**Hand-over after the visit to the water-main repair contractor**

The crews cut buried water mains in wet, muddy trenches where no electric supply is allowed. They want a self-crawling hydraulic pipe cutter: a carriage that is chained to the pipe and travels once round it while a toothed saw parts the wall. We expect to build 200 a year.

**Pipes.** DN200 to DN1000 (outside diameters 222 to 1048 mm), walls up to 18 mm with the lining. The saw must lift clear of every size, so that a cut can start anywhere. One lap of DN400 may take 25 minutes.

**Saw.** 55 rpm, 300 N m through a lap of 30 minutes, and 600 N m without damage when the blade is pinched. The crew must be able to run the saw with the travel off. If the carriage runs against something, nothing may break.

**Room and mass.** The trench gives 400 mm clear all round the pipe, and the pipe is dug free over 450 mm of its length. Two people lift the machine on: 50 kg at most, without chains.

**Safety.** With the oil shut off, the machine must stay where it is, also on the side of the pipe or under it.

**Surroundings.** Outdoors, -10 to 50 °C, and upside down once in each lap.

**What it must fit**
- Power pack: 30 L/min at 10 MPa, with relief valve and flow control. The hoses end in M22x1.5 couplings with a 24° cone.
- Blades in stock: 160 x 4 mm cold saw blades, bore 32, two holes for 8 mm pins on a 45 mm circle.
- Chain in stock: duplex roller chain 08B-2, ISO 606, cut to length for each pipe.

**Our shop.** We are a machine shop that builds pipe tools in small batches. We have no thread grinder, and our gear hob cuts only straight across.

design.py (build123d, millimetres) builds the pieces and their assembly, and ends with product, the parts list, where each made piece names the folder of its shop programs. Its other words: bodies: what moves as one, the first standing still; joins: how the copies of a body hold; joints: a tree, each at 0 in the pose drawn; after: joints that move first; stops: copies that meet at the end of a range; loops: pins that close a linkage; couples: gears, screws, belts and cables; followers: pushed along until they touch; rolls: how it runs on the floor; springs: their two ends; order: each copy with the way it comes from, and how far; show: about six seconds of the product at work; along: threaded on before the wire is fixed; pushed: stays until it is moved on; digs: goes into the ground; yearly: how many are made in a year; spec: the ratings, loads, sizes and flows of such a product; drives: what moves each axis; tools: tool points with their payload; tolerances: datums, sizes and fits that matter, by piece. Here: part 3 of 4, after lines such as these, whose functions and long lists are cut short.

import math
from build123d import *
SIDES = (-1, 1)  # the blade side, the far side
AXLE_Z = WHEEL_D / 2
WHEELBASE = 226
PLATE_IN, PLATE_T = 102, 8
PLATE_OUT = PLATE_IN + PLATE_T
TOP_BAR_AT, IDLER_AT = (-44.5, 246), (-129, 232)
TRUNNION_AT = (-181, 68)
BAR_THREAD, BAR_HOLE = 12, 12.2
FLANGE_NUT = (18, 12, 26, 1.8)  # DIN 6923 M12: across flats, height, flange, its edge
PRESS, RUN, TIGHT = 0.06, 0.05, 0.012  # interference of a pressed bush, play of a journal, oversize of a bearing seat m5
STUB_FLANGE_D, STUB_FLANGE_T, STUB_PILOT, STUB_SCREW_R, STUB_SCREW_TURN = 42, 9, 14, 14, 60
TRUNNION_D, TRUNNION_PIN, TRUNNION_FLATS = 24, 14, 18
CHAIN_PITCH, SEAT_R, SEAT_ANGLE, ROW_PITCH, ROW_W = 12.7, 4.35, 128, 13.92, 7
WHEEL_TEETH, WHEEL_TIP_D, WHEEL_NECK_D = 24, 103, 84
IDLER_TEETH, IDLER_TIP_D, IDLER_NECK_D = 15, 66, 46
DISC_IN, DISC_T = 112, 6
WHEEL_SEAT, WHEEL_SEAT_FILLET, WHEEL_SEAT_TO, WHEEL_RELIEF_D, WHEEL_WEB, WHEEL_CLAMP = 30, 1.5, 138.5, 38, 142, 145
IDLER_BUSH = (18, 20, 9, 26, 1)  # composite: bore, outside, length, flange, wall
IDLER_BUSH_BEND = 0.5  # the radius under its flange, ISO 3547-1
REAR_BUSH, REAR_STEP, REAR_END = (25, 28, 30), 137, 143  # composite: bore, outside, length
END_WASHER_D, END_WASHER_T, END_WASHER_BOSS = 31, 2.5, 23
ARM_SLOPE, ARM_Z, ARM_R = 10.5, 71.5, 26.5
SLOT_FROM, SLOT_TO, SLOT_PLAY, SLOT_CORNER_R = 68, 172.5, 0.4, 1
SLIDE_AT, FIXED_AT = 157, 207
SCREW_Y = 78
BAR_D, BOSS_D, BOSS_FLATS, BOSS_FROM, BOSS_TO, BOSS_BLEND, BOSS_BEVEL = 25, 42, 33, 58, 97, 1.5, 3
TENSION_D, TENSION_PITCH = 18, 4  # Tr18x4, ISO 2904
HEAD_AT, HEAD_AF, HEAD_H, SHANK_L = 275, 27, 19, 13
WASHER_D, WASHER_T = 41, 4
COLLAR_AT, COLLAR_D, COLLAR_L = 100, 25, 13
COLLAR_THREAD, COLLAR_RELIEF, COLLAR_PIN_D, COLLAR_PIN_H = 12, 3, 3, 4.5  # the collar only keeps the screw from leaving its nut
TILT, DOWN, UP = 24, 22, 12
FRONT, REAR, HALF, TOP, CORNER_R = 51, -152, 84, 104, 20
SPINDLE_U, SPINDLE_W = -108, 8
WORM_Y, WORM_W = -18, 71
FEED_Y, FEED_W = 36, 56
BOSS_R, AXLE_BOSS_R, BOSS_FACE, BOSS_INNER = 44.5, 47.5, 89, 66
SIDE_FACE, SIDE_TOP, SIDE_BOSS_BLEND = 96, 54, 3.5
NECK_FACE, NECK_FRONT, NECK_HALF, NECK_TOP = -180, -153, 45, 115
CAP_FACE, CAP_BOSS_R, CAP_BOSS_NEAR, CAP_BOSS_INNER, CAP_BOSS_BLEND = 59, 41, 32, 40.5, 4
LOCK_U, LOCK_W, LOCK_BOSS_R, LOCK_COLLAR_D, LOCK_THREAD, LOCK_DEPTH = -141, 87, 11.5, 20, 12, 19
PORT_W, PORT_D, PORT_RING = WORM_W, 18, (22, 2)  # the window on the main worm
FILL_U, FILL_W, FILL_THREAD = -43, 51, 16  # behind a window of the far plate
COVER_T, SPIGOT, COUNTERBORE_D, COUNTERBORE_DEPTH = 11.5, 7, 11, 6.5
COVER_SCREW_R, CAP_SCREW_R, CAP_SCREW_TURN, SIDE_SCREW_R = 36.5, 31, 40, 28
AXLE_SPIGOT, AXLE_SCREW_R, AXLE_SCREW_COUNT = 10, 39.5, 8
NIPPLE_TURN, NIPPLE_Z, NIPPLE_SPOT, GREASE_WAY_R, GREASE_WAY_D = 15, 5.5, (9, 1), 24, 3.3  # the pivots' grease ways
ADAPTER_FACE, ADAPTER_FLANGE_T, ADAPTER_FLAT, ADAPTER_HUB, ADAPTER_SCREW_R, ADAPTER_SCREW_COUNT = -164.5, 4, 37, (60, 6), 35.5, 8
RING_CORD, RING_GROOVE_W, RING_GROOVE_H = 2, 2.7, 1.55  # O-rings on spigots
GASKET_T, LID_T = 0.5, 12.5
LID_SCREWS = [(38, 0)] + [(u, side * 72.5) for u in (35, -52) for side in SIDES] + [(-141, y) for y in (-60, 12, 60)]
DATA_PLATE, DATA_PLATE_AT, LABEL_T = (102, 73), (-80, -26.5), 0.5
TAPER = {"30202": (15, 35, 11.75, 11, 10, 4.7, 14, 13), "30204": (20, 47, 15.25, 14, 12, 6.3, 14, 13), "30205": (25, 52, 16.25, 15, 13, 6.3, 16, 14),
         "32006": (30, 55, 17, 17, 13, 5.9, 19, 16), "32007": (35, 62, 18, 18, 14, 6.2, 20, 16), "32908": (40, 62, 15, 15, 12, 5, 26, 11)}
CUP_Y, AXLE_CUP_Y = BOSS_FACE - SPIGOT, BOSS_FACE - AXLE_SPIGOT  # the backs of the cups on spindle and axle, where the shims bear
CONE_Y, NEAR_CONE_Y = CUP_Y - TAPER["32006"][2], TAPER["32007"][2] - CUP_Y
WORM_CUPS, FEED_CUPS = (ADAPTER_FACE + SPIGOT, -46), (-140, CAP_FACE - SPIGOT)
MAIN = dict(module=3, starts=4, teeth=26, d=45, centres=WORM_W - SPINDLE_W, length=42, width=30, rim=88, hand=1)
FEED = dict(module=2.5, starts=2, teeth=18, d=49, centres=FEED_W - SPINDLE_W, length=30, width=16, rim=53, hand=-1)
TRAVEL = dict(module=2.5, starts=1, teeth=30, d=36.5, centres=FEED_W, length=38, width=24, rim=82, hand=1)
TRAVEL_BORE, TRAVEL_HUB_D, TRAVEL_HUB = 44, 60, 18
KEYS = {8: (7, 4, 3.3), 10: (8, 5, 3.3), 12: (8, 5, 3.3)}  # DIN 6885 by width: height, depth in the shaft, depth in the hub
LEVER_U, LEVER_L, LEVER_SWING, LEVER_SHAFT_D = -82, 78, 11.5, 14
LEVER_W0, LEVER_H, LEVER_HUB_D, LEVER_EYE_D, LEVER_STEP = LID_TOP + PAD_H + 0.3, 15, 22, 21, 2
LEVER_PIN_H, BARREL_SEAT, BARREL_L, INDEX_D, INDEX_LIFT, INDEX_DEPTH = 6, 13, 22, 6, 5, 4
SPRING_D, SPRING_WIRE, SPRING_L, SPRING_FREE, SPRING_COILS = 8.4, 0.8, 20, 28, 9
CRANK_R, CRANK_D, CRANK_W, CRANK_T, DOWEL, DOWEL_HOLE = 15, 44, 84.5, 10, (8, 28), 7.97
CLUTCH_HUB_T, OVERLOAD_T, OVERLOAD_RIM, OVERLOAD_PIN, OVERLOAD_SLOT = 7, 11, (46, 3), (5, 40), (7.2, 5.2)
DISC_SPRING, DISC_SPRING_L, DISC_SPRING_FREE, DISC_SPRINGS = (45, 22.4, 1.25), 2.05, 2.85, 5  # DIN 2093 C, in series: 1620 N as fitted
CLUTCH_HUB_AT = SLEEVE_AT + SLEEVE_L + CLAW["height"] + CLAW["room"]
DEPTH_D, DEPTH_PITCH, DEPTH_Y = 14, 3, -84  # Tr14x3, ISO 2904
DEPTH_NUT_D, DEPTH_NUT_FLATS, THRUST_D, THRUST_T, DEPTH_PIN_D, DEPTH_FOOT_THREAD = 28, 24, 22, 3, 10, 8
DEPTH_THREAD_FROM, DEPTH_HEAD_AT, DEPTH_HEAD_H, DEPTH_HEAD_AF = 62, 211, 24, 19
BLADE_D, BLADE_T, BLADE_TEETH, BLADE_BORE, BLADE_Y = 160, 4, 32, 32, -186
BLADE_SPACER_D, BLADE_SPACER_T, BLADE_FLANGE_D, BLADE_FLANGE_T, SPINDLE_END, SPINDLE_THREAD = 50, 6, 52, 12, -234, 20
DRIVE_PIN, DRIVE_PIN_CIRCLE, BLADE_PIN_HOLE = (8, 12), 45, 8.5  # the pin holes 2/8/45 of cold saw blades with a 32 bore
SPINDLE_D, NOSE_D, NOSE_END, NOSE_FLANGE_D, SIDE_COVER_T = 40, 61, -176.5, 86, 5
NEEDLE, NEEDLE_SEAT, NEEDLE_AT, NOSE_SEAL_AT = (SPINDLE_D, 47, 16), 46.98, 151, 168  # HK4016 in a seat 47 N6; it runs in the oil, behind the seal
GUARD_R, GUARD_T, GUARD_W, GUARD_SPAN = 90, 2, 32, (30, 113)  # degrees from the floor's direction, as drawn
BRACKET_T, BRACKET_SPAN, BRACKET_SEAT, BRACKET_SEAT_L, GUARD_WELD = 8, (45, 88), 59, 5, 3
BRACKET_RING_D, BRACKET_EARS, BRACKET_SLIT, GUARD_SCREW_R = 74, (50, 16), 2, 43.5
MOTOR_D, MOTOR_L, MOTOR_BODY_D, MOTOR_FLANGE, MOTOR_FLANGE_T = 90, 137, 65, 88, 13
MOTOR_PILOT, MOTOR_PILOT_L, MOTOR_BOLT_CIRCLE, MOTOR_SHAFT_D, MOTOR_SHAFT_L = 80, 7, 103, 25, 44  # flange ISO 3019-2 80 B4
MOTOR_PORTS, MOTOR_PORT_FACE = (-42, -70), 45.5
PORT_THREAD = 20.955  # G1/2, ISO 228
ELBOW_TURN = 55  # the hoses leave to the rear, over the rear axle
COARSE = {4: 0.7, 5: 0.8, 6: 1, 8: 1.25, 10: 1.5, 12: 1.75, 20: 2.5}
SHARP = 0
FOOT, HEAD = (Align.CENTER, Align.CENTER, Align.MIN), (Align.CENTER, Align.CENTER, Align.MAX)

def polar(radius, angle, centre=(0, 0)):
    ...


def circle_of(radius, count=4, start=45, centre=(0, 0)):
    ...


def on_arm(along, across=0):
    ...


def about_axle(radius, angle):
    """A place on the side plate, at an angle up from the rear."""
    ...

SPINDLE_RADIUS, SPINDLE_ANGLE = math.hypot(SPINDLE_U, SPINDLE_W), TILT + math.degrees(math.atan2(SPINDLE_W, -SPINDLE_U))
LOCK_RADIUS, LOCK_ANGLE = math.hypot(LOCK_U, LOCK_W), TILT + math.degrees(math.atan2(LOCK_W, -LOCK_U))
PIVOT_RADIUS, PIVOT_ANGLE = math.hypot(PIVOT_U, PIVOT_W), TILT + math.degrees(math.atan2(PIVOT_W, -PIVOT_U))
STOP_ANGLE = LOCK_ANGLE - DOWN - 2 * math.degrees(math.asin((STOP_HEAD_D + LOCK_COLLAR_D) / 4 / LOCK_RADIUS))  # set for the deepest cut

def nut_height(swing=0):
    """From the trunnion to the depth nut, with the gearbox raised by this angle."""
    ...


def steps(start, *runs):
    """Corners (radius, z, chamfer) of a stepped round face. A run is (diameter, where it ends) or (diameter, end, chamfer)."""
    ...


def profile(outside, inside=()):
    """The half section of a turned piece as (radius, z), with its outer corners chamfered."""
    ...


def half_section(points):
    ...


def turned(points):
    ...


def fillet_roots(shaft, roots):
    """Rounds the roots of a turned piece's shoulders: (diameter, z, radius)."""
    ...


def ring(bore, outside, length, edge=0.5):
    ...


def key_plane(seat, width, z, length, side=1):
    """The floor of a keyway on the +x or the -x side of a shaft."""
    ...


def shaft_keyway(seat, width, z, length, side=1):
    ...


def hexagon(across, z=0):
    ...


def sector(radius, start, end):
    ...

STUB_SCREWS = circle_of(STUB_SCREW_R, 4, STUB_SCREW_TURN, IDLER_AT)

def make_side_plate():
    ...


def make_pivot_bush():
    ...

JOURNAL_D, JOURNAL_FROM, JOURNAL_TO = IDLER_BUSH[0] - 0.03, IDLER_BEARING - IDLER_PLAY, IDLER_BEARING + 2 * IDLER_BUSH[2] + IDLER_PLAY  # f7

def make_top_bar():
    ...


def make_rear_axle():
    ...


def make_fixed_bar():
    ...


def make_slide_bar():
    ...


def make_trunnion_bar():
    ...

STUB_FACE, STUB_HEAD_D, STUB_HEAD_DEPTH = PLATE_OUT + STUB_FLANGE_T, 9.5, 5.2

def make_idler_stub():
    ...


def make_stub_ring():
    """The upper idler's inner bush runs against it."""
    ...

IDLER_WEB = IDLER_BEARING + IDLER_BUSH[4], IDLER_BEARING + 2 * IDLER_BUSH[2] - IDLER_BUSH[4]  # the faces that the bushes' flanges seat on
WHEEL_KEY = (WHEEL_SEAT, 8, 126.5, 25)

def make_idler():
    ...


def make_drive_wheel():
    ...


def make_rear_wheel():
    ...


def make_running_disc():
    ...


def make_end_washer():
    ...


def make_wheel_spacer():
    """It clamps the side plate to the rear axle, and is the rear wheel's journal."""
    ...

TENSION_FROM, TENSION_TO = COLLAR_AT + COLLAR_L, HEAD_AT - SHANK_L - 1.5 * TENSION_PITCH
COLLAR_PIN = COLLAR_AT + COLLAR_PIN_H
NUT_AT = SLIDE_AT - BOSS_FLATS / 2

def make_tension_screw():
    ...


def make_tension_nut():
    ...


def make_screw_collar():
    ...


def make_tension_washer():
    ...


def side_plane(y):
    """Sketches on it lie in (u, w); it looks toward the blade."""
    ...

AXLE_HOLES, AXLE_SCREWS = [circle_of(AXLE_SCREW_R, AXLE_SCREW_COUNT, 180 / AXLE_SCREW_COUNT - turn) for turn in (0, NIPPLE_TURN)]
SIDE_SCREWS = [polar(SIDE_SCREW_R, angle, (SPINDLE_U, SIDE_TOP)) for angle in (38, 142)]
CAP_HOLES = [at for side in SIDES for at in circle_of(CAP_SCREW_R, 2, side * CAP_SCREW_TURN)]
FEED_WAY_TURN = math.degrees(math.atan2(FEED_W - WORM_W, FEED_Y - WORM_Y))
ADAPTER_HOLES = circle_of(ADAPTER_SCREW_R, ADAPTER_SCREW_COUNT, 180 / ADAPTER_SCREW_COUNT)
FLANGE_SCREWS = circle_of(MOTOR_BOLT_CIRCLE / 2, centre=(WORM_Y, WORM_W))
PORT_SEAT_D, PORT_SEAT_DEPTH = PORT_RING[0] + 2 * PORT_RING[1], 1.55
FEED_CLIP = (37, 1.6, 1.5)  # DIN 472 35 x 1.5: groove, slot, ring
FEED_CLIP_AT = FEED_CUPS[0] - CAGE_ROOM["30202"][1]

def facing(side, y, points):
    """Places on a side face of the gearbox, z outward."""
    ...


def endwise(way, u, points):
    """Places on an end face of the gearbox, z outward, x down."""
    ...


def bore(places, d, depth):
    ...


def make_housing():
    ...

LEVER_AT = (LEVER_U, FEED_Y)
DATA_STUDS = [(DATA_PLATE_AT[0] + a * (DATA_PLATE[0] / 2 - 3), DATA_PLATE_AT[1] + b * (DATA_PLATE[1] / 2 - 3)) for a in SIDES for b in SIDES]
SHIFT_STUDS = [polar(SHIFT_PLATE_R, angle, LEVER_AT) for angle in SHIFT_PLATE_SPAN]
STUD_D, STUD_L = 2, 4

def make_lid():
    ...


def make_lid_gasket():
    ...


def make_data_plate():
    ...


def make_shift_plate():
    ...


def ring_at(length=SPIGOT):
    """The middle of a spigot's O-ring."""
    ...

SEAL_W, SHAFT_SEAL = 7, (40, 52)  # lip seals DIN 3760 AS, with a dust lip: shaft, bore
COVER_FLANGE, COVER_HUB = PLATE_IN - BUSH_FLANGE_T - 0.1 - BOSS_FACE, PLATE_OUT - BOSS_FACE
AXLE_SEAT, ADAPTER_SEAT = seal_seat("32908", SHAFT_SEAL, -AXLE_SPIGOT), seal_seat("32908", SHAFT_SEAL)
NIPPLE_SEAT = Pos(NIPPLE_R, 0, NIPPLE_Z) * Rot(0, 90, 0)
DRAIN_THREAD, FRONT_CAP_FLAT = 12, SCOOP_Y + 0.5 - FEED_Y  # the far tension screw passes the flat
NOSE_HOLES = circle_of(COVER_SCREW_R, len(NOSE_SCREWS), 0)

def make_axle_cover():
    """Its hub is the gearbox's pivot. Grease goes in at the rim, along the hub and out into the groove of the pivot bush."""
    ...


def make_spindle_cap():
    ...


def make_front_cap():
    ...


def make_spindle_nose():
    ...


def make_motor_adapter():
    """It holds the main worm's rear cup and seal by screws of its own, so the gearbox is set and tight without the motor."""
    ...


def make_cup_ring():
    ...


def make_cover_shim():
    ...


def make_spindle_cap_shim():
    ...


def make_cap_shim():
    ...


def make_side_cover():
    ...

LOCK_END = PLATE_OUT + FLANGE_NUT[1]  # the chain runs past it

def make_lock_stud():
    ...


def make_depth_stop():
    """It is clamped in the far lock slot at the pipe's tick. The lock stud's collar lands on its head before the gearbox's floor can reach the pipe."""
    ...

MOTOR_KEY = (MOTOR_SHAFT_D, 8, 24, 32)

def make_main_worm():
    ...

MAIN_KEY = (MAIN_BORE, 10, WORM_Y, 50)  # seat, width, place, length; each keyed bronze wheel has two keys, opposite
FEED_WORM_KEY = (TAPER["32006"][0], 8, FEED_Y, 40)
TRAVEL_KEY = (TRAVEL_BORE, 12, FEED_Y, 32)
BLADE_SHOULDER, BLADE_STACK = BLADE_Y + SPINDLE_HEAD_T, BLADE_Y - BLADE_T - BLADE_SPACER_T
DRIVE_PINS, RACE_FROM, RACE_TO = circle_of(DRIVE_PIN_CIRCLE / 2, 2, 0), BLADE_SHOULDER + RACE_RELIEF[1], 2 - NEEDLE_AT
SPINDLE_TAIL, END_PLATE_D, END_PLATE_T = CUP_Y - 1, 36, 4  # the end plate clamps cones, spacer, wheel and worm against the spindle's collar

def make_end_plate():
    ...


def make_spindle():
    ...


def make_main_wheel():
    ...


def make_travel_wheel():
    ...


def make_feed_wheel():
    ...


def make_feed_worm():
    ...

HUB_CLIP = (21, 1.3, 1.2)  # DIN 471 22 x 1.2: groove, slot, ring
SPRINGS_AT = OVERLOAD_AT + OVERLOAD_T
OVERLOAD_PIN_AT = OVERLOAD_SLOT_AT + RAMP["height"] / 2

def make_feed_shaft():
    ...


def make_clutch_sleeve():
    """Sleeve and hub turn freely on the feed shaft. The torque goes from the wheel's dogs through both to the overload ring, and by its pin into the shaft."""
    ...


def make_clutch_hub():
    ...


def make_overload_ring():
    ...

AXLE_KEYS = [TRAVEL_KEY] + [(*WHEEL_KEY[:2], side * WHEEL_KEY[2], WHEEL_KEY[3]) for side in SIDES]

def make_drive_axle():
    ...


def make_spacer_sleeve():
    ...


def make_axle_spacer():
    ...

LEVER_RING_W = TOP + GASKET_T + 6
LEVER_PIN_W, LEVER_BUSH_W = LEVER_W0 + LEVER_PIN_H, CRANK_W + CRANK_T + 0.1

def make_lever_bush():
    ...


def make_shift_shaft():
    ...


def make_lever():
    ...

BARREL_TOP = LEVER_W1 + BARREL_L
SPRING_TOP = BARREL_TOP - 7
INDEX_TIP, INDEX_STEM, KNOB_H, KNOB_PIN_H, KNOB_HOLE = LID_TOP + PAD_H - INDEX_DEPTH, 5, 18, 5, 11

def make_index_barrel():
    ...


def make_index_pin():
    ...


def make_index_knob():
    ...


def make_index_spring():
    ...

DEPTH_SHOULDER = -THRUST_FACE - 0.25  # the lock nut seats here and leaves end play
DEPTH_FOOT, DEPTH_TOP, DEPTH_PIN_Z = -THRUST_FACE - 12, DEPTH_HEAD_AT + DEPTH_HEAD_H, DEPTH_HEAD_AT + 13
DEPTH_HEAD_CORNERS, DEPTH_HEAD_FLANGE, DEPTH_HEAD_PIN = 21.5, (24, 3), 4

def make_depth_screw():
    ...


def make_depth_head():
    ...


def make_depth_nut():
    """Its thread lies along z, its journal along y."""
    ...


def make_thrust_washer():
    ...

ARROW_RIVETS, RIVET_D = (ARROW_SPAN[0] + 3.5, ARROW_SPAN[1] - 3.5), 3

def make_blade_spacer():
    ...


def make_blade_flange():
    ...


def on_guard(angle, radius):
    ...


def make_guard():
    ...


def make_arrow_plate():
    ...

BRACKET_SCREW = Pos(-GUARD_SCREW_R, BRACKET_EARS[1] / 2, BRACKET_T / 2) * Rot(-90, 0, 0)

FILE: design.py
def bracket_outline():
    """A slit ring that clamps the end of the nose, with an arm to the guard."""
    with BuildSketch() as outline:
        add(sector(1.3 * GUARD_R, *BRACKET_SPAN))
        Circle(GUARD_R, mode=Mode.INTERSECT)
        Circle(BRACKET_RING_D / 2)
        Rectangle(*BRACKET_EARS, align=(Align.MAX, Align.CENTER))
        fillet([v for v in outline.vertices() if math.hypot(v.X, v.Y) < GUARD_R - 1], 2)
        Circle(BRACKET_SEAT / 2 + 0.1, mode=Mode.SUBTRACT)
        Rectangle(GUARD_R, BRACKET_SLIT, align=(Align.MAX, Align.CENTER), mode=Mode.SUBTRACT)
    return outline.sketch


def make_guard_bracket():
    with BuildPart() as bracket:
        extrude(bracket_outline(), amount=BRACKET_T)
        bore([BRACKET_SCREW], 4.5, BRACKET_EARS[1] / 2)
        bore([BRACKET_SCREW], 4, BRACKET_EARS[1])
    return bracket.part


# ================================================================ bought parts
def socket(across, depth, top):
    extrude(hexagon(across, top), amount=-depth, mode=Mode.SUBTRACT)


def make_cap_screw(d, length):
    head, key = {4: (7, 3), 5: (8.5, 4), 6: (10, 5), 8: (13, 6)}[d]
    with BuildPart() as screw:
        revolve(half_section(profile(steps(-length, (d, 0), (head, d)))), Axis.Z)
        socket(key, 0.55 * d, d)
    return screw.part


def make_countersunk_screw(d, length):
    with BuildPart() as screw:
        revolve(half_section([(0, -length), (0.4 * d, -length), (d / 2, 0.1 * d - length), (d / 2, -0.62 * d), (1.12 * d, 0), (0, 0)]), Axis.Z)
        socket(0.6 * d, 0.44 * d, 0)
    return screw.part


def make_set_screw(d, length):
    with BuildPart() as screw:
        revolve(half_section(profile(steps(-length, (d, 0)))), Axis.Z)
        socket(d / 2, 0.4 * d, 0)
    return screw.part


def make_nut(d, across, height, insert=0):
    corner = across / 2 / math.cos(math.radians(30))
    bevel = (corner - across / 2) * 0.8
    with BuildPart() as nut:
        extrude(hexagon(across), amount=height)
        revolve(half_section([(d / 2, 0), (across / 2 - 0.1, 0), (corner + 0.1, bevel), (corner + 0.1, height - bevel), (across / 2 - 0.1, height), (d / 2, height)]), Axis.Z, mode=Mode.INTERSECT)
        if insert:
            revolve(half_section([(d / 2, height), (across / 2 - 0.5, height), (0.4 * across, height + insert), (d / 2, height + insert)]), Axis.Z)
    return nut.part


def make_flange_nut():
    across, height, flange, edge = FLANGE_NUT
    with BuildPart() as nut:
        add(make_nut(BAR_THREAD, across, height))
        revolve(half_section([(BAR_THREAD / 2, 0), (flange / 2, 0), (flange / 2, edge), (across / 2 - 0.2, 2 * edge), (BAR_THREAD / 2, 2 * edge)]), Axis.Z)
    return nut.part


def make_washer(bore_d, outside, thickness):
    return turned(ring(bore_d, outside, thickness, SHARP))


def make_spring_washer():
    with BuildPart() as washer:
        revolve(half_section(ring(8.1, 14.8, 2, SHARP)), Axis.Z)
        Box(10, 0.8, 2, align=(Align.MIN, Align.CENTER, Align.MIN), mode=Mode.SUBTRACT)
    return washer.part


def make_key(seat, width, z, length, form="A"):
    """DIN 6885: form A has two round ends, form AB one."""
    with BuildPart() as key:
        with BuildSketch():
            SlotOverall(length, width)
            if form == "AB":
                Rectangle(length / 2, width, align=(Align.MIN, Align.CENTER))
        extrude(amount=KEYS[width][0])
    return key.part


def make_spring_pin(d, length):
    with BuildPart() as pin:
        revolve(half_section(profile(steps(-length / 2, (d, length / 2, 0.3)), steps(-length / 2, (0.6 * d, length / 2, SHARP)))), Axis.Z)
        Box(d, 0.12 * d, length, align=(Align.MIN, Align.CENTER, Align.CENTER), mode=Mode.SUBTRACT)
    return pin.part


def make_dowel(d, length):
    return turned(profile(steps(0, (d, length))))


def make_disc_spring():
    """As fitted; its outer edge stands on z = 0."""
    outside, bore_d, thickness = DISC_SPRING
    return turned([(outside / 2, 0), (outside / 2, thickness), (bore_d / 2, DISC_SPRING_L), (bore_d / 2, DISC_SPRING_L - thickness)])


def make_round_head(d, length, heads=1):
    """A grooved drive stud, or with two heads a rivet as set."""
    with BuildPart() as stud:
        Cylinder(d / 2, length, align=HEAD)
        with BuildSketch(Plane.XZ):
            with BuildLine():
                Polyline((0, 0.6 * d), (0, 0), (0.875 * d, 0))
                TangentArc((0, 0.6 * d), (0.875 * d, 0), tangent=(1, 0))
            make_face()
        head = revolve(axis=Axis.Z)
        if heads == 2:
            mirror(head, Plane.XY.offset(-length / 2))
    return stud.part


def make_o_ring(bore_d, cord):
    with BuildPart() as o_ring:
        Torus((bore_d + cord) / 2, cord / 2)
    return o_ring.part


def make_lip_seal(shaft, outside):
    """Its lip and spring face +z, the oil; its dust lip lies at the back."""
    r, room = shaft / 2, (outside - shaft) / 2
    case = [(0.93, 0), (1, 0.1), (1, 0.9), (0.93, 1), (0.76, 1), (0.72, 0.95), (0.72, 0.28)]
    lip = [(0.3, 0.28), (0.25, 0.42), (0.3, 0.56), (0.4, 0.62), (0.4, 0.76), (0.3, 0.95), (0.23, 0.95), (0, 0.72), (0.2, 0.28), (0.2, 0.2), (0, 0.1), (0, 0.04), (0.22, 0)]
    return turned([(r + a * room, b * SEAL_W) for a, b in case] + [(r + a * SEAL_W, b * SEAL_W) for a, b in lip])


def make_end_cap(d):
    """A steel cup in rubber that shuts a bore; its hollow faces +z, the oil."""
    return turned(profile(steps(0, (d, SEAL_W)), steps(0, (0, 1.5), (d - 3.5, SEAL_W, SHARP))))


def make_flanged_bush():
    """Its flange seats on z = 0."""
    bore_d, outside, length, flange, wall = IDLER_BUSH
    with BuildPart() as bush:
        revolve(half_section(profile(steps(wall - length, (outside, 0, 0.3), (flange, wall, 0.1)), [(bore_d / 2, wall - length, 0.3), (bore_d / 2, wall, SHARP)])), Axis.Z)
        fillet_roots(bush, [(outside, 0, IDLER_BUSH_BEND), (bore_d, wall, IDLER_BUSH_BEND + wall)])
    return bush.part


def make_wrapped_bush():
    return turned(ring(*REAR_BUSH, 0.3))


GREASE_NIPPLE_D = 6  # thread, major diameter
GREASE_NIPPLE_DEEP = 5.5  # length of the thread
GREASE_NIPPLE_AF = 7  # hexagon, across flats
GREASE_NIPPLE_BODY = 3  # height of the hexagon
GREASE_NIPPLE_ANGLE = 0  # the head's lean from the thread's axis
GREASE_NIPPLE_Z = 3  # height at which the head's axis leaves the thread's
GREASE_NIPPLE_OUT = 0  # along the head's axis to its foot
GREASE_NIPPLE_HEAD = 6.5  # diameter of the head's bead, which the coupler grips


def make_grease_nipple():
    lean = math.radians(GREASE_NIPPLE_ANGLE)
    along = (math.sin(lean), 0, math.cos(lean))
    with BuildPart() as nipple:
        Cylinder(GREASE_NIPPLE_D / 2, GREASE_NIPPLE_DEEP, align=(Align.CENTER, Align.CENTER, Align.MAX))
        chamfer(nipple.edges().group_by(Axis.Z)[0], 0.6)
        with BuildSketch():
            RegularPolygon(GREASE_NIPPLE_AF / 2, 6, major_radius=False, rotation=30)  # a flat faces +x
        extrude(amount=GREASE_NIPPLE_BODY)
        with BuildSketch(Plane(origin=(0, 0, GREASE_NIPPLE_Z), x_dir=(along[2], 0, -along[0]), z_dir=(0, -1, 0))):  # half the head
            f = GREASE_NIPPLE_OUT
            Polygon((0, 0), (3, 0), (3, f), (2.45, f + 1.4), (2.45, f + 2.8), (GREASE_NIPPLE_HEAD / 2, f + 3.8), (GREASE_NIPPLE_HEAD / 2, f + 4.9), (1.6, f + 7.5), (0, f + 7.5), align=None)
        revolve(axis=Axis((0, 0, GREASE_NIPPLE_Z), along))
        with Locations(Plane(origin=(0, 0, GREASE_NIPPLE_Z), x_dir=(along[2], 0, -along[0]), z_dir=along).offset(GREASE_NIPPLE_OUT + 7.5)):
            Cylinder(1, 1, mode=Mode.SUBTRACT)
            with Locations((0, 0, -0.9)):
                Sphere(0.9)  # the ball that closes it
        with Locations((0, 0, -GREASE_NIPPLE_DEEP)):
            Cylinder(1.25, GREASE_NIPPLE_DEEP + GREASE_NIPPLE_Z, align=(Align.CENTER, Align.CENTER, Align.MIN), mode=Mode.SUBTRACT)
    return nipple.part


def make_needle_cup():
    shaft, outside, width = NEEDLE
    return turned(profile(steps(0, (outside, width, 0.6)), steps(0, (shaft + 1, 1, SHARP), (outside - 2, width - 1, SHARP), (shaft + 1, width, SHARP))))


def make_needle_cage():
    shaft, outside, width = NEEDLE
    return turned(profile(steps(1.1, (outside - 2.06, width - 1.1, 0.3)), steps(1.1, (shaft, width - 1.1, 0.3))))


def raceways(size):
    """The rollers' middle (radius, z), their lean, and half their own taper."""
    bore_d, outside, width, inner, _, roller, _, angle = TAPER[size]
    return (bore_d + outside) / 4, width - 0.53 * inner, angle - 2, 2


def make_cup(size):
    _, outside, _, _, width, roller, _, angle = TAPER[size]
    radius, middle, _, _ = raceways(size)
    race = [(radius + roller / 2 / math.cos(math.radians(angle)) + 0.04 + (z - middle) * math.tan(math.radians(angle)), z, 0) for z in (0, width)]
    return turned(profile(steps(0, (outside, width, 0.6)), race))


def make_cone(size):
    bore_d, _, width, inner, _, roller, count, _ = TAPER[size]
    radius, middle, lean, taper = raceways(size)
    long, low, high = 0.62 * inner, width - 0.88 * inner, width - 0.18 * inner
    small, large = [radius - roller / 2 + 0.05 + (z - middle) * math.tan(math.radians(lean - taper)) for z in (low, high)]
    with BuildPart() as cone:
        revolve(half_section([(bore_d / 2, width - inner + 0.6), (bore_d / 2 + 0.6, width - inner), (small + 0.12 * roller, width - inner), (small + 0.12 * roller, low), (small, low), (large, high),
                              (large + 0.35 * roller, high), (large + 0.35 * roller, width), (bore_d / 2 + 0.6, width), (bore_d / 2, width - 0.6)]), Axis.Z)
        with Locations(*[Rot(0, 0, 360 * k / count) * Pos(radius, 0, middle) * Rot(0, lean, 0) for k in range(count)]):
            Cone(*[roller / 2 + way * long / 2 * math.tan(math.radians(taper)) for way in (-1, 1)], long)
    return cone.part


def make_circlip(groove, thickness, width, lug, gap, inside):
    """DIN 472 in a bore, DIN 471 on a shaft."""
    way = -1 if inside else 1
    with BuildPart() as clip:
        with BuildSketch():
            with Locations((0, way * 0.2 * width)):
                Circle(groove / 2 + way * 0.8 * width if not inside else groove / 2 + 2)
                if inside:
                    Circle(groove / 2 - 0.8 * width, mode=Mode.SUBTRACT)
            with Locations((0, -groove / 2 + (0.5 if inside else 1.5))):
                Rectangle(gap + 8, 2 * lug - 2 if inside else lug + 1, align=(Align.CENTER, Align.CENTER if inside else Align.MAX))
            Circle(groove / 2, mode=Mode.INTERSECT if inside else Mode.SUBTRACT)
            Rectangle(gap, groove, align=(Align.CENTER, Align.MAX), mode=Mode.SUBTRACT)
            with Locations(*[(side * (gap / 2 + 2), -groove / 2 - way * (lug / 2 + (0.7 if inside else -0.5))) for side in SIDES]):
                Circle(1, mode=Mode.SUBTRACT)
        extrude(amount=thickness)
    return clip.part


def make_screw_plug(d, collar, across, head):
    """DIN 910 with a hexagon head, DIN 908 without."""
    with BuildPart() as plug:
        revolve(half_section(profile(steps(-12, (d, 0), (collar, 3)))), Axis.Z)
        if head:
            extrude(hexagon(across, 3), amount=head)
        else:
            socket(across, 7.5, 3)
    return plug.part


PORT_PLACES = [Plane((side * 11, MOTOR_PORT_FACE, z), x_dir=(1, 0, 0), z_dir=(0, 1, 0)).location for side, z in zip((1, -1), MOTOR_PORTS)]
MOTOR_SHOULDER = (-75, -65)
MOTOR_JOURNAL = (40, -62, -6)  # the distributor sleeve: diameter, from, to

def make_motor():
    """The flange's face is z = 0; x points down the gearbox."""
    seams = [corner for z in (-MOTOR_L + 11, -MOTOR_L + 33) for corner in ((MOTOR_D / 2, z - 0.5, 0), (MOTOR_D / 2 - 0.6, z, 0), (MOTOR_D / 2, z + 0.5, 0))]
    with BuildPart() as motor:
        revolve(half_section(profile([(MOTOR_D / 2, -MOTOR_L, 1.5), *seams, (MOTOR_D / 2, MOTOR_SHOULDER[0], 0), (MOTOR_BODY_D / 2, MOTOR_SHOULDER[1], 0), (MOTOR_BODY_D / 2, 0, 0)])), Axis.Z)
        fillet([e for e in motor.edges().filter_by(GeomType.CIRCLE) if round(e.center().Z) in MOTOR_SHOULDER], 5)
        Cylinder((MOTOR_PILOT - RUN) / 2, MOTOR_PILOT_L, align=FOOT)
        chamfer(motor.edges().sort_by(Axis.Z)[-1], 1)
        with BuildSketch():
            RectangleRounded(MOTOR_FLANGE, MOTOR_FLANGE, 4)
            with PolarLocations(MOTOR_BOLT_CIRCLE / 2, 4, 45):
                Circle(4.5, mode=Mode.SUBTRACT)
        extrude(amount=-MOTOR_FLANGE_T)
        with BuildSketch(Plane.XY.offset(-MOTOR_FLANGE_T)):
            with Locations((0, MOTOR_PORT_FACE / 2)):
                RectangleRounded(50, MOTOR_PORT_FACE, 3)
        extrude(amount=-72)
        with BuildSketch(Plane.XY.offset(-MOTOR_L)):
            with PolarLocations(35, 7, 205):
                RegularPolygon(6.5, 6, major_radius=False)
        extrude(amount=-7)
        bore(PORT_PLACES, PORT_THREAD, 15)
        bore([(0, 0, MOTOR_PILOT_L)], MOTOR_SHAFT_D + 0.1, MOTOR_PILOT_L - MOTOR_JOURNAL[2])
        bore([(0, 0, MOTOR_JOURNAL[2] + 0.1)], MOTOR_JOURNAL[0] + 0.1, MOTOR_JOURNAL[2] - MOTOR_JOURNAL[1] + 0.2)
    return motor.part


def make_motor_shaft():
    with BuildPart() as shaft:
        revolve(half_section(profile(steps(MOTOR_JOURNAL[1], MOTOR_JOURNAL[::2], (MOTOR_SHAFT_D, MOTOR_PILOT_L), (MOTOR_SHAFT_D - 0.02, MOTOR_SHAFT_L, 1)))), Axis.Z)
        shaft_keyway(*MOTOR_KEY)
    return shaft.part


def make_elbow():
    """A G1/2 elbow with a 24 degree cone for the hose."""
    with BuildPart() as elbow:
        Cylinder(PORT_THREAD / 2, 13, align=HEAD)
        extrude(hexagon(27), amount=8)
        Cylinder(11.5, 24, align=FOOT)
        with Locations((0, 0, 24)):
            Sphere(12.5)
        with Locations(Pos(0, 0, 24) * Rot(0, 90, 0)):
            Cylinder(11, 36, align=FOOT)
            Cylinder(6, 36, align=FOOT, mode=Mode.SUBTRACT)
        with Locations((0, 0, 30)):
            Cylinder(5.5, 43, align=HEAD, mode=Mode.SUBTRACT)
    return elbow.part


def make_blade():
    pitch, tip = 360 / BLADE_TEETH, BLADE_D / 2
    with BuildPart() as blade:
        with BuildSketch(Plane.XY.offset(0.4)):
            Polygon(*[polar(tip - drop, (k + share) * pitch) for k in range(BLADE_TEETH) for drop, share in ((0.3, 0), (2, 0.6), (8, 0.84), (9.8, 0.96), (9.5, 1.08), (7.5, 1.1))], align=None)
        extrude(amount=BLADE_T - 0.8)
        Cylinder(tip - 18, BLADE_T, align=FOOT)
        with BuildSketch(Plane.XY.offset(-0.2)):  # carbide tips
            with PolarLocations(0, BLADE_TEETH):
                Polygon((tip, -0.2), (tip - 0.5, 2.3), (tip - 6.5, 3.4), (tip - 7, 1), align=None)
        extrude(amount=BLADE_T + 0.4)
        Hole(BLADE_BORE / 2)
        with Locations(*DRIVE_PINS):
            Hole(BLADE_PIN_HOLE / 2)
    return blade.part


# ================================================================ places
BOX = Pos(0, 0, AXLE_Z) * Rot(0, TILT, 0)
OVER = Rot(180, 0, 0)


def up(z):
    return Pos(0, 0, z)


def across(side, at, turn=0):
    """On an axis through the plates at (x, z), with z outward from the middle."""
    x, z = polar(1, turn)
    return Plane((at[0], 0, at[1]), x_dir=(x, 0, z), z_dir=(0, side, 0)).location


def along_arm(y):
    x, z = polar(1, -ARM_SLOPE)
    return Plane((0, y, ARM_Z), x_dir=(-z, 0, x), z_dir=(x, 0, z)).location


def keyed(shaft, key):
    return shaft * key_plane(*key).location


def point(place, *at):
    return [round(v, 3) for v in (place * Pos(*at)).position]


def way(place, x=0, y=0, z=0):
    return [round(v, 6) for v in (place * Pos(x, y, z)).position - place.position]


AXLE = across(1, (0, AXLE_Z), 90 - TILT)
SPINDLE_AXIS = across(1, about_axle(SPINDLE_RADIUS, SPINDLE_ANGLE), 90 - TILT)
WORM_AXIS, FEED_AXIS = [BOX * place for place in endwise(1, 0, [(WORM_Y, WORM_W), (FEED_Y, FEED_W)])]
MOTOR_PLACE = WORM_AXIS * up(NECK_FACE)
LID = BOX * up(TOP + GASKET_T)
LEVER_AXIS = BOX * Pos(*LEVER_AT) * Rot(0, 0, LEVER_SWING)
CRANK = LEVER_AXIS * Rot(0, 0, 90)
INDEX_AXIS = LEVER_AXIS * Pos(LEVER_L, 0)
PIVOT_AT = about_axle(PIVOT_RADIUS, PIVOT_ANGLE)
SCREW_LEAN = math.degrees(math.atan2(PIVOT_AT[0] - TRUNNION_AT[0], PIVOT_AT[1] - TRUNNION_AT[1]))
DEPTH_AXIS = Pos(TRUNNION_AT[0], DEPTH_Y, TRUNNION_AT[1]) * Rot(0, SCREW_LEAN, 0)
BRACKET_PLACE = across(-1, about_axle(SPINDLE_RADIUS, SPINDLE_ANGLE)) * up(-NOSE_END - BRACKET_SEAT_L)
GUARD_PLACE = BRACKET_PLACE * up(GUARD_WELD)
PLATES = [Plane.XZ.offset(PLATE_IN).location, Plane.XZ.offset(-PLATE_OUT).location]
FRONT_WHEELS = [across(side, (0, AXLE_Z), 90 - TILT) for side in SIDES]
REAR_WHEELS = [across(side, (-WHEELBASE, AXLE_Z), 40) for side in SIDES]
IDLERS = [across(side, at, turn) for at, turn in ((IDLER_AT, 16), (on_arm(SLIDE_AT), 22)) for side in SIDES]
SCREW_AXES = [along_arm(side * SCREW_Y) for side in SIDES]
RUNNING_DISCS = [place * up(DISC_IN) for place in FRONT_WHEELS + REAR_WHEELS]
AXLE_COVERS = [BOX * facing(side, BOSS_FACE, [(0, 0)])[0] * Rot(0, 0, side * NIPPLE_TURN) for side in SIDES]
SPINDLE_CAP_PLACE = BOX * facing(1, BOSS_FACE, [(SPINDLE_U, SPINDLE_W)])[0]
NOSE = BOX * facing(-1, BOSS_FACE, [(SPINDLE_U, SPINDLE_W)])[0]
FRONT_CAP_PLACE = FEED_AXIS * up(CAP_FACE)
ADAPTER = WORM_AXIS * up(ADAPTER_FACE) * OVER * Rot(0, 0, -90 - FEED_WAY_TURN)
LARGE_SPIGOTS = [(place, AXLE_SPIGOT) for place in AXLE_COVERS] + [(NOSE, SPIGOT), (ADAPTER, SPIGOT)]
FILL = BOX * facing(1, BOSS_FACE, [(FILL_U, FILL_W)])[0]
LOCKS = [BOX * facing(side, 0, [(LOCK_U, LOCK_W)])[0] for side in SIDES]
STOP = across(1, about_axle(LOCK_RADIUS, STOP_ANGLE), -STOP_ANGLE)
BAR_ENDS = [across(side, at) * up(PLATE_OUT) for at in (TOP_BAR_AT, on_arm(FIXED_AT)) for side in SIDES]
END_PLACES = ([idler * up(JOURNAL_TO + END_WASHER_T) for idler in IDLERS] + [place * up(REAR_END + END_WASHER_T) for place in REAR_WHEELS]
              + [place * up(WHEEL_CLAMP) for place in FRONT_WHEELS])
END_FACES = [place * up(END_WASHER_T) for place in END_PLACES] + [SPINDLE_AXIS * up(CUP_Y + END_PLATE_T)]
TAPER_PLACES = {"32006": [SPINDLE_AXIS * up(CUP_Y) * OVER], "32007": [SPINDLE_AXIS * up(-CUP_Y)], "32908": [AXLE * up(-AXLE_CUP_Y), AXLE * up(AXLE_CUP_Y) * OVER, WORM_AXIS * up(WORM_CUPS[0])],
                "30205": [WORM_AXIS * up(WORM_CUPS[1]) * OVER], "30202": [FEED_AXIS * up(FEED_CUPS[0])], "30204": [FEED_AXIS * up(FEED_CUPS[1]) * OVER]}
DISC_PLACES = [FEED_AXIS * up(SPRINGS_AT + (k + k % 2) * DISC_SPRING_L) * Rot(180 * k, 0, 0) for k in range(DISC_SPRINGS)]
M6_GRIP, SEALING_RING_T = COVER_T - COUNTERBORE_DEPTH, 1.5


def spigot_ring(d):
    return round(d - 2 * RING_GROOVE_H), RING_CORD


if __name__ == "__main__":
    def copies(piece, places):
        return [place * piece for place in places]

    assembly = Compound(children=[
        *copies(make_side_plate(), PLATES),  # Side plate
        *copies(make_pivot_bush(), [place * up(PLATE_IN) for place in FRONT_WHEELS]),  # Pivot bush
        across(1, TOP_BAR_AT) * make_top_bar(),  # Top bar-1
        across(1, (-WHEELBASE, AXLE_Z)) * make_rear_axle(),  # Rear axle-1
        across(1, on_arm(FIXED_AT), -ARM_SLOPE) * make_fixed_bar(),  # Fixed bar-1
        *copies(make_flange_nut(), BAR_ENDS),  # Bar nut
        *copies(make_idler_stub(), [across(side, IDLER_AT, STUB_SCREW_TURN - 45) for side in SIDES]),  # Idler stub
        *copies(make_stub_ring(), [place * up(STUB_FACE) for place in IDLERS[:2]]),  # Stub ring
        *copies(make_cap_screw(5, 12), [across(side, at) * up(STUB_FACE - STUB_HEAD_DEPTH) for side in SIDES for at in STUB_SCREWS]),  # Stub screw
        *copies(make_idler(), IDLERS),  # Idler
        *copies(make_flanged_bush(), [place * seat for place in IDLERS for seat in (up(IDLER_WEB[0]) * OVER, up(IDLER_WEB[1]))]),  # Idler bush
        *copies(make_rear_wheel(), REAR_WHEELS),  # Rear wheel
        *copies(make_drive_wheel(), FRONT_WHEELS),  # Drive wheel
        *copies(make_running_disc(), RUNNING_DISCS),  # Running disc
        *copies(make_pivot_bush(), RUNNING_DISCS),  # Disc bush
        *copies(make_wrapped_bush(), [place * up(WHEEL_WEB - REAR_BUSH[2]) for place in REAR_WHEELS]),  # Wheel bush
        *copies(make_wheel_spacer(), REAR_WHEELS),  # Wheel spacer
        *copies(make_end_washer(), END_PLACES),  # End washer
        *copies(make_spring_washer(), END_FACES),  # Spring washer
        *copies(make_cap_screw(8, 20), [place * up(2) for place in END_FACES]),  # End screw
        across(1, on_arm(SLIDE_AT), -ARM_SLOPE) * make_slide_bar(),  # Slide bar-1
        *copies(make_tension_nut(), [place * up(NUT_AT) * Rot(0, 0, 90) for place in SCREW_AXES]),  # Tension nut
        *copies(make_tension_screw(), [place * Rot(0, 0, 90) for place in SCREW_AXES]),  # Tension screw
        *copies(make_tension_washer(), [place * up(HEAD_AT - WASHER_T) for place in SCREW_AXES]),  # Tension washer
        *copies(make_screw_collar(), [place * up(COLLAR_AT) * Rot(0, 0, 90) for place in SCREW_AXES]),  # Screw collar
        *copies(make_spring_pin(COLLAR_PIN_D, 24), [place * up(COLLAR_PIN) * Rot(90, 0, 0) for place in SCREW_AXES]),  # Collar pin
        BOX * make_housing(),  # Housing-1
        BOX * up(TOP) * make_lid_gasket(),  # Lid gasket-1
        LID * make_lid(),  # Lid-1
        *copies(make_cap_screw(6, 16), [LID * Pos(*at, LID_T - COUNTERBORE_DEPTH) for at in LID_SCREWS]),  # Lid screw
        LID * up(LID_T) * make_data_plate(),  # Data plate-1
        LID * up(LID_T) * make_shift_plate(),  # Shift plate-1
        *copies(make_round_head(STUD_D, STUD_L), [LID * Pos(*at, LID_T + LABEL_T) for at in DATA_STUDS + SHIFT_STUDS]),  # Drive stud
        *copies(make_axle_cover(), AXLE_COVERS),  # Axle cover
        SPINDLE_CAP_PLACE * make_spindle_cap(),  # Spindle cap-1
        FRONT_CAP_PLACE * make_front_cap(),  # Front cap-1
        *copies(make_cap_screw(6, 16), [place * Pos(*at, M6_GRIP) for place, holes in zip([*AXLE_COVERS, SPINDLE_CAP_PLACE, FRONT_CAP_PLACE], [AXLE_HOLES, AXLE_HOLES, circle_of(COVER_SCREW_R), CAP_HOLES]) for at in holes]),  # Cover screw
        *copies(make_grease_nipple(), [place * NIPPLE_SEAT for place in AXLE_COVERS]),  # Grease nipple
        *copies(make_set_screw(4, 4), [place * Pos(GREASE_WAY_R, 0, COVER_HUB) for place in AXLE_COVERS]),  # Grease plug
        NOSE * make_spindle_nose(),  # Spindle nose-1
        BOX * side_plane(-SIDE_FACE).location * make_side_cover(),  # Side cover-1
        *copies(make_cap_screw(6, 16), [NOSE * Pos(*at, M6_GRIP) for at in NOSE_HOLES]),  # Nose screw
        NOSE * up(NEEDLE_AT - BOSS_FACE) * make_needle_cup(),  # Nose bearing cup-1
        NOSE * up(NEEDLE_AT - BOSS_FACE) * make_needle_cage(),  # Nose bearing needles-1
        *copies(make_countersunk_screw(5, 12), [BOX * place for place in facing(-1, SIDE_FACE + SIDE_COVER_T, SIDE_SCREWS)]),  # Side cover screw
        ADAPTER * make_motor_adapter(),  # Motor adapter-1
        *copies(make_cap_screw(4, 12), [ADAPTER * Pos(*at, ADAPTER_FLANGE_T) for at in ADAPTER_HOLES]),  # Adapter screw
        *copies(make_o_ring(*spigot_ring(62)), [place * up(ring_at(length)) for place, length in LARGE_SPIGOTS]),  # Cover O-ring
        SPINDLE_CAP_PLACE * up(ring_at()) * make_o_ring(*spigot_ring(55)),  # Spindle cap O-ring-1
        FRONT_CAP_PLACE * up(ring_at()) * make_o_ring(*spigot_ring(47)),  # Cap O-ring-1
        BOX * facing(-1, SIDE_FACE - PORT_SEAT_DEPTH / 2, [(SPINDLE_U, PORT_W)])[0] * make_o_ring(*PORT_RING),  # Port O-ring-1
        *copies(make_lip_seal(*SHAFT_SEAL), [place * up(AXLE_SEAT[1][1]) * OVER for place in AXLE_COVERS]),  # Axle seal
        NOSE * up(NOSE_SEAL_AT + SEAL_W - BOSS_FACE) * OVER * make_lip_seal(*SHAFT_SEAL),  # Spindle seal-1
        ADAPTER * up(ADAPTER_SEAT[1][1]) * OVER * make_lip_seal(*SHAFT_SEAL),  # Input seal-1
        FILL * make_washer(FILL_THREAD + 0.2, 20, SEALING_RING_T),  # Fill ring-1
        FILL * up(SEALING_RING_T) * make_screw_plug(FILL_THREAD, 21, 8, 0),  # Fill plug-1
        FRONT_CAP_PLACE * up(COVER_T) * make_washer(DRAIN_THREAD + 0.2, 15.5, SEALING_RING_T),  # Drain ring-1
        FRONT_CAP_PLACE * up(COVER_T + SEALING_RING_T) * make_screw_plug(DRAIN_THREAD, 17, 13, 6),  # Drain plug-1
        *copies(make_cover_shim(), [place * up(-length) for place, length in LARGE_SPIGOTS]),  # Cover shim
        SPINDLE_CAP_PLACE * up(-SPIGOT) * make_spindle_cap_shim(),  # Spindle cap shim-1
        FRONT_CAP_PLACE * up(-SPIGOT) * make_cap_shim(),  # Cap shim-1
        *copies(make_cup("32006"), TAPER_PLACES["32006"]),  # Bearing 32006 cup
        *copies(make_cone("32006"), TAPER_PLACES["32006"]),  # Bearing 32006 cone
        *copies(make_cup("32007"), TAPER_PLACES["32007"]),  # Bearing 32007 cup
        *copies(make_cone("32007"), TAPER_PLACES["32007"]),  # Bearing 32007 cone
        *copies(make_cup("32908"), TAPER_PLACES["32908"]),  # Bearing 32908 cup
        *copies(make_cone("32908"), TAPER_PLACES["32908"]),  # Bearing 32908 cone
        *copies(make_cup("30205"), TAPER_PLACES["30205"]),  # Bearing 30205 cup
        *copies(make_cone("30205"), TAPER_PLACES["30205"]),  # Bearing 30205 cone
        *copies(make_cup("30204"), TAPER_PLACES["30204"]),  # Bearing 30204 cup
        *copies(make_cone("30204"), TAPER_PLACES["30204"]),  # Bearing 30204 cone
        *copies(make_cup("30202"), TAPER_PLACES["30202"]),  # Bearing 30202 cup
        *copies(make_cone("30202"), TAPER_PLACES["30202"]),  # Bearing 30202 cone
        MOTOR_PLACE * make_motor(),  # Motor-1
        MOTOR_PLACE * make_motor_shaft(),  # Motor shaft-1
        *copies(make_cap_screw(8, 30), [BOX * place for place in endwise(-1, NECK_FACE - MOTOR_FLANGE_T, FLANGE_SCREWS)]),  # Motor screw
        *copies(make_elbow(), [MOTOR_PLACE * place * Rot(0, 0, ELBOW_TURN) for place in PORT_PLACES]),  # Hose elbow
        keyed(MOTOR_PLACE, MOTOR_KEY) * make_key(*MOTOR_KEY),  # Motor key-1
        WORM_AXIS * make_main_worm(),  # Main worm-1
        SPINDLE_AXIS * make_spindle(),  # Spindle-1
        SPINDLE_AXIS * make_main_wheel(),  # Main worm wheel-1
        SPINDLE_AXIS * make_feed_worm(),  # Feed worm-1
        SPINDLE_AXIS * up(NEAR_CONE_Y) * make_spacer_sleeve(),  # Spacer sleeve-1
        *copies(make_key(*MAIN_KEY, "AB"), [keyed(SPINDLE_AXIS, (*MAIN_KEY, side)) for side in (1, -1)]),  # Main wheel key
        keyed(SPINDLE_AXIS, FEED_WORM_KEY) * make_key(*FEED_WORM_KEY),  # Feed worm key-1
        *copies(make_dowel(*DRIVE_PIN), [SPINDLE_AXIS * Pos(*at, BLADE_SHOULDER - DRIVE_PIN[1]) for at in DRIVE_PINS]),  # Drive pin
        SPINDLE_AXIS * up(CUP_Y) * make_end_plate(),  # End plate-1
        SPINDLE_AXIS * up(BLADE_Y - BLADE_T) * make_blade(),  # Saw blade-1
        SPINDLE_AXIS * up(BLADE_STACK) * make_blade_spacer(),  # Blade spacer-1
        SPINDLE_AXIS * up(BLADE_STACK) * OVER * make_blade_flange(),  # Blade flange-1
        SPINDLE_AXIS * up(BLADE_STACK - BLADE_FLANGE_T) * OVER * make_nut(SPINDLE_THREAD, 30, 18),  # Blade nut-1
        FEED_AXIS * up(FEED_CLIP_AT - FEED_CLIP[1] + 0.05) * make_circlip(FEED_CLIP[0], FEED_CLIP[2], 3.4, 5.4, 6.6, True),  # Feed circlip-1
        FEED_AXIS * up(FEED_CLIP_AT - FEED_CLIP[1] - SEAL_W) * make_end_cap(TAPER["30202"][1]),  # End cap-1
        FEED_AXIS * up(FEED_CLIP_AT) * make_cup_ring(),  # Cup ring-1
        FEED_AXIS * make_feed_wheel(),  # Feed worm wheel-1
        FEED_AXIS * make_feed_shaft(),  # Feed shaft-1
        FEED_AXIS * make_clutch_sleeve(),  # Clutch sleeve-1
        FEED_AXIS * make_clutch_hub(),  # Clutch hub-1
        FEED_AXIS * up(CLUTCH_HUB_AT - HUB_CLIP[2]) * make_circlip(HUB_CLIP[0], HUB_CLIP[2], 2.8, 4.2, 3, False),  # Hub circlip-1
        FEED_AXIS * make_overload_ring(),  # Overload ring-1
        FEED_AXIS * up(OVERLOAD_PIN_AT) * Rot(0, 90, 0) * make_spring_pin(*OVERLOAD_PIN),  # Overload pin-1
        *copies(make_disc_spring(), DISC_PLACES),  # Disc spring
        AXLE * make_drive_axle(),  # Drive axle-1
        AXLE * make_travel_wheel(),  # Travel worm wheel-1
        AXLE * up(FEED_Y + TRAVEL_HUB) * make_axle_spacer(),  # Axle spacer-1
        *copies(make_key(*TRAVEL_KEY), [keyed(AXLE, (*TRAVEL_KEY, side)) for side in (1, -1)]),  # Travel wheel key
        *copies(make_key(*WHEEL_KEY), [keyed(AXLE, key) for key in AXLE_KEYS[1:]]),  # Wheel key
        CRANK * make_lever_bush(),  # Lever bush-1
        CRANK * make_shift_shaft(),  # Shift shaft-1
        CRANK * Pos(CRANK_R, 0, CRANK_W + CRANK_T - DOWEL[1]) * make_dowel(*DOWEL),  # Shift dowel-1
        CRANK * up(LEVER_RING_W + RING_GROOVE_W / 2) * make_o_ring(*spigot_ring(LEVER_SHAFT_D)),  # Lever O-ring-1
        LEVER_AXIS * up(LEVER_W0) * make_lever(),  # Lever-1
        LEVER_AXIS * up(LEVER_PIN_W) * Rot(90, 0, 0) * make_spring_pin(4, 20),  # Lever pin-1
        INDEX_AXIS * make_index_barrel(),  # Index barrel-1
        INDEX_AXIS * Pos(0, -(BARREL_SEAT - RUN) / 2 - 4, LEVER_W0 + LEVER_H / 2) * Rot(90, 0, 0) * make_set_screw(4, 4),  # Barrel set screw-1
        INDEX_AXIS * Rot(0, 0, 90) * make_index_pin(),  # Index pin-1
        INDEX_AXIS * up(SPRING_TOP - SPRING_L) * make_index_spring(),  # Index spring-1
        INDEX_AXIS * up(BARREL_TOP) * Rot(0, 0, 90) * make_index_knob(),  # Index knob-1
        INDEX_AXIS * up(BARREL_TOP + KNOB_PIN_H) * Rot(90, 0, 0) * make_spring_pin(2, 14),  # Knob pin-1
        across(1, TRUNNION_AT, 90 - SCREW_LEAN) * make_trunnion_bar(),  # Trunnion bar-1
        DEPTH_AXIS * make_depth_screw(),  # Depth screw-1
        DEPTH_AXIS * up(nut_height()) * make_depth_nut(),  # Depth nut-1
        DEPTH_AXIS * up(DEPTH_HEAD_AT) * Rot(0, 0, 90) * make_depth_head(),  # Depth head-1
        DEPTH_AXIS * up(DEPTH_PIN_Z) * Rot(0, 90, 0) * make_spring_pin(DEPTH_HEAD_PIN, 18),  # Head pin-1
        *copies(make_thrust_washer(), [DEPTH_AXIS * up(z) for z in (TRUNNION_FLATS / 2, DEPTH_SHOULDER)]),  # Thrust washer
        DEPTH_AXIS * up(DEPTH_SHOULDER) * OVER * make_nut(DEPTH_FOOT_THREAD, 13, 6.8, 2.4),  # Depth screw lock nut-1
        *copies(make_lock_stud(), LOCKS),  # Lock stud
        *copies(make_flange_nut(), [place * up(PLATE_OUT) for place in LOCKS]),  # Clamp nut
        STOP * make_depth_stop(),  # Depth stop-1
        STOP * up(PLATE_OUT) * make_flange_nut(),  # Stop nut-1
        BRACKET_PLACE * make_guard_bracket(),  # Guard bracket-1
        GUARD_PLACE * make_guard(),  # Guard-1
        GUARD_PLACE * make_arrow_plate(),  # Arrow plate-1
        *copies(make_round_head(RIVET_D, GUARD_T + LABEL_T, 2), [GUARD_PLACE * on_guard(angle, GUARD_R + GUARD_T + LABEL_T) for angle in ARROW_RIVETS]),  # Rivet
        BRACKET_PLACE * BRACKET_SCREW * make_cap_screw(4, 16),  # Guard screw-1
    ])


# ================================================================ product
YEARLY = 200
YELLOW, ORANGE, BLACK, BRIGHT = "#c9b574 yellow zinc steel", "#f7860a paint", "blackened steel", "steel"
C45, ALLOY, CASE, FREE, BRONZE = "steel C45", "alloy steel 42CrMo4", "case-hardening steel 16MnCr5", "free-cutting steel 11SMnPb30", "phosphor bronze"
TENSION_OUT = SLOT_TO + SLOT_PLAY / 2 - SLIDE_AT
SLACK = HEAD_AT - WASHER_T - FIXED_AT - BOSS_FLATS / 2
TENSIONED, UNSCREWED = [360 * travel / TENSION_PITCH for travel in (-SLACK - TENSION_OUT, NUT_AT - TENSION_FROM)]
MOTOR_RPM = 360

# Each chain leaves the pipe under the rear sprocket, runs over the upper idler and forward round the tension idler, and comes back over and round the drive sprocket.
CHAIN_SET, CHAIN_TRACTION = 4000, 1200  # N in each chain: with 27 N m on its greased screw, and what the feed adds ahead of the carriage
CHAIN_LOADS = [("Idler", (1, 2), 1.9 * CHAIN_SET, [0.43, 0, -0.9]), ("Idler", (3, 4), 1.9 * (CHAIN_SET + CHAIN_TRACTION), [-0.8, 0, 0.6]),  # both strands, on a DN300 pipe
               ("Drive wheel", (1, 2), 2 * CHAIN_SET + CHAIN_TRACTION, [0.78, 0, -0.63]), ("Rear wheel", (1, 2), 0.75 * CHAIN_SET, [-0.88, 0, 0.47])]
MAIN_RATIO, FEED_RATIO, TRAVEL_RATIO = [-pair["hand"] * pair["teeth"] / pair["starts"] for pair in (MAIN, FEED, TRAVEL)]
SPINDLE_SPEED = 6 * MOTOR_RPM / abs(MAIN_RATIO)
X, Y = [1, 0, 0], [0, 1, 0]
U, W, ARM = way(BOX, x=1), way(BOX, z=1), way(SCREW_AXES[0], z=1)


def made(name, material, finish=None, **more):
    return {name: {"folder": name.lower().replace(" ", "_"), "material": material, "finish": finish or material, **more}}


def bought(name, what, finish=None, **more):
    return {name: {"bought": what, **({"finish": finish} if finish else {}), **more}}


def thread(male, d, start, end, pitch=None):
    ends = [[0, 0, v] if isinstance(v, (int, float)) else v for v in (start, end)]
    return {"male": male, "d": d, "pitch": pitch or COARSE[d], "from": ends[0], "to": ends[1]}


def taper_bearing(size, grams):
    what = "taper roller bearing {}, {} x {} x {}".format(size, *TAPER[size])
    return {f"Bearing {size} {part}": {"bought": what, "material": "bearing steel 100Cr6", "finish": "ground steel", "grams": g} for part, g in zip(("cup", "cone"), grams)}


def fitted(at, d, fit, **more):
    return {"at": list(at), "d": d, "size": fit, "ra": 0.8, **more}


def faces(band, *points):
    return [{"at": list(at), "place": band} for at in points]


def held(datum, *features):
    """A turned piece's close sizes, measured from the face that this point lies on."""
    return {"general": "ISO 2768-mK", "datums": [list(datum)], "features": list(features)}


def key_name(key, form="A"):
    return f"parallel key DIN6885 {form} {key[1]} x {KEYS[key[1]][0]} x {key[3]}, steel C45"


def some(name, *numbers):
    return [f"{name}-{n}" for n in numbers]


def one(*names):
    return [f"{name}-1" for name in names]


def back(direction):
    return [-v for v in direction]


def put(names, direction, travel, **more):
    return {"put": [names] if isinstance(names, str) else names, "from": direction, "travel": travel, **more}


def lowered(name, *moves):
    """Put in through the lid's opening; the moves are in (u, y, w), from its place outward."""
    return {"put": [name], "path": [way(BOX, *move) for move in moves]}


def group(name, first, *rest):
    return {"group": name, "steps": [{"put": [first] if isinstance(first, str) else first}, *rest]}


def taper(size, n=1):
    return [f"Bearing {size} cup-{n}", f"Bearing {size} cone-{n}"]


def end_fastening(n, out):
    return [put(f"End washer-{n}", out, 30), put(f"Spring washer-{n}", out, 30), put(f"End screw-{n}", out, 40)]


def hinge(name, on, moves, place, **more):
    return {"name": name, "type": "hinge", "on": on, "moves": moves, "at": point(place, 0, 0, 0), "axis": way(place, z=1), **more}


def flange_nut(name, on, moves, stud):
    pitch = COARSE[LOCK_THREAD]
    return {**hinge(name, on, moves, stud * up(PLATE_OUT), range=[0, 360 * (LOCK_END - PLATE_OUT) / pitch], comes_out=True), "type": "screw", "pitch": pitch}


def sawing(turns):
    """The saw after this many turns, and how far carriage and sprockets have then gone along the chains."""
    links = turns / abs(FEED_RATIO * TRAVEL_RATIO) * WHEEL_TEETH
    return {"spindle": -360 * turns, "roll": links * CHAIN_PITCH, **{f"{hand} rear wheel": 360 * links / WHEEL_TEETH for hand in HANDS.values()},
            **{name: -side * 360 * links / IDLER_TEETH for name, side in zip(IDLER_NAMES, 2 * SIDES)}}


UNCLAMPED, CLAMPED = [{"near clamp": turn, "far clamp": turn} for turn in (90, 0)]
OUT = {1: back(Y), 2: Y}  # the way out for copy 1 and copy 2 of a pair
HANDS = {1: "near", 2: "far"}
IDLER_NAMES = [f"{hand} {where} idler" for where in ("upper", "tension") for hand in HANDS.values()]
DISC_NAMES = [f"{hand} {where} disc" for where in ("front", "rear") for hand in HANDS.values()]
DISC_STACK = some("Disc spring", *range(DISC_SPRINGS, 0, -1))
KEY = dict(finish="bright steel", material=C45)
SEAL = dict(finish="black rubber", material="rubber")
LINED = dict(finish="tin-plated steel", material="mild steel strip with sintered bronze and PTFE lining")
PIN = dict(finish="blackened spring steel", material="spring steel")
NUT = dict(finish="zinc steel", material="steel, class 8", grams=22.3, threads=[thread(False, BAR_THREAD, 0, FLANGE_NUT[1])])
MOTOR_NAME = "orbital hydraulic motor 80 cm3, 10 MPa, 30 L/min, 110 N m at 360 rpm, flange ISO 3019-2 80 B4, keyed shaft 25"
NEEDLE_NAME = "drawn cup needle bearing HK4016, {} x {} x {}".format(*NEEDLE)
CONE_SEATS = [("32908", 1, "Drive axle"), ("32908", 2, "Drive axle"), ("32006", 1, "Spindle"), ("32007", 1, "Spindle"), ("32908", 3, "Main worm"), ("30205", 1, "Main worm"),
              ("30204", 1, "Feed shaft"), ("30202", 1, "Feed shaft")]

product = {
    "name": "Self-crawling hydraulic pipe cutter",
    "yearly": YEARLY,
    "pieces": {
        **made("Side plate", ALLOY, YELLOW), **made("Pivot bush", BRONZE), **made("Top bar", C45, YELLOW), **made("Rear axle", ALLOY, YELLOW),
        **made("Fixed bar", C45, YELLOW), **made("Slide bar", ALLOY, YELLOW), **made("Idler stub", ALLOY, YELLOW), **made("Stub ring", C45, YELLOW), **made("Idler", C45, BLACK),
        **made("Rear wheel", C45, BLACK), **made("Drive wheel", C45, BLACK), **made("Wheel spacer", C45, BLACK), **made("End washer", FREE, BLACK),
        **made("Running disc", C45, BLACK), **made("Disc bush", BRONZE, folder="pivot_bush"),
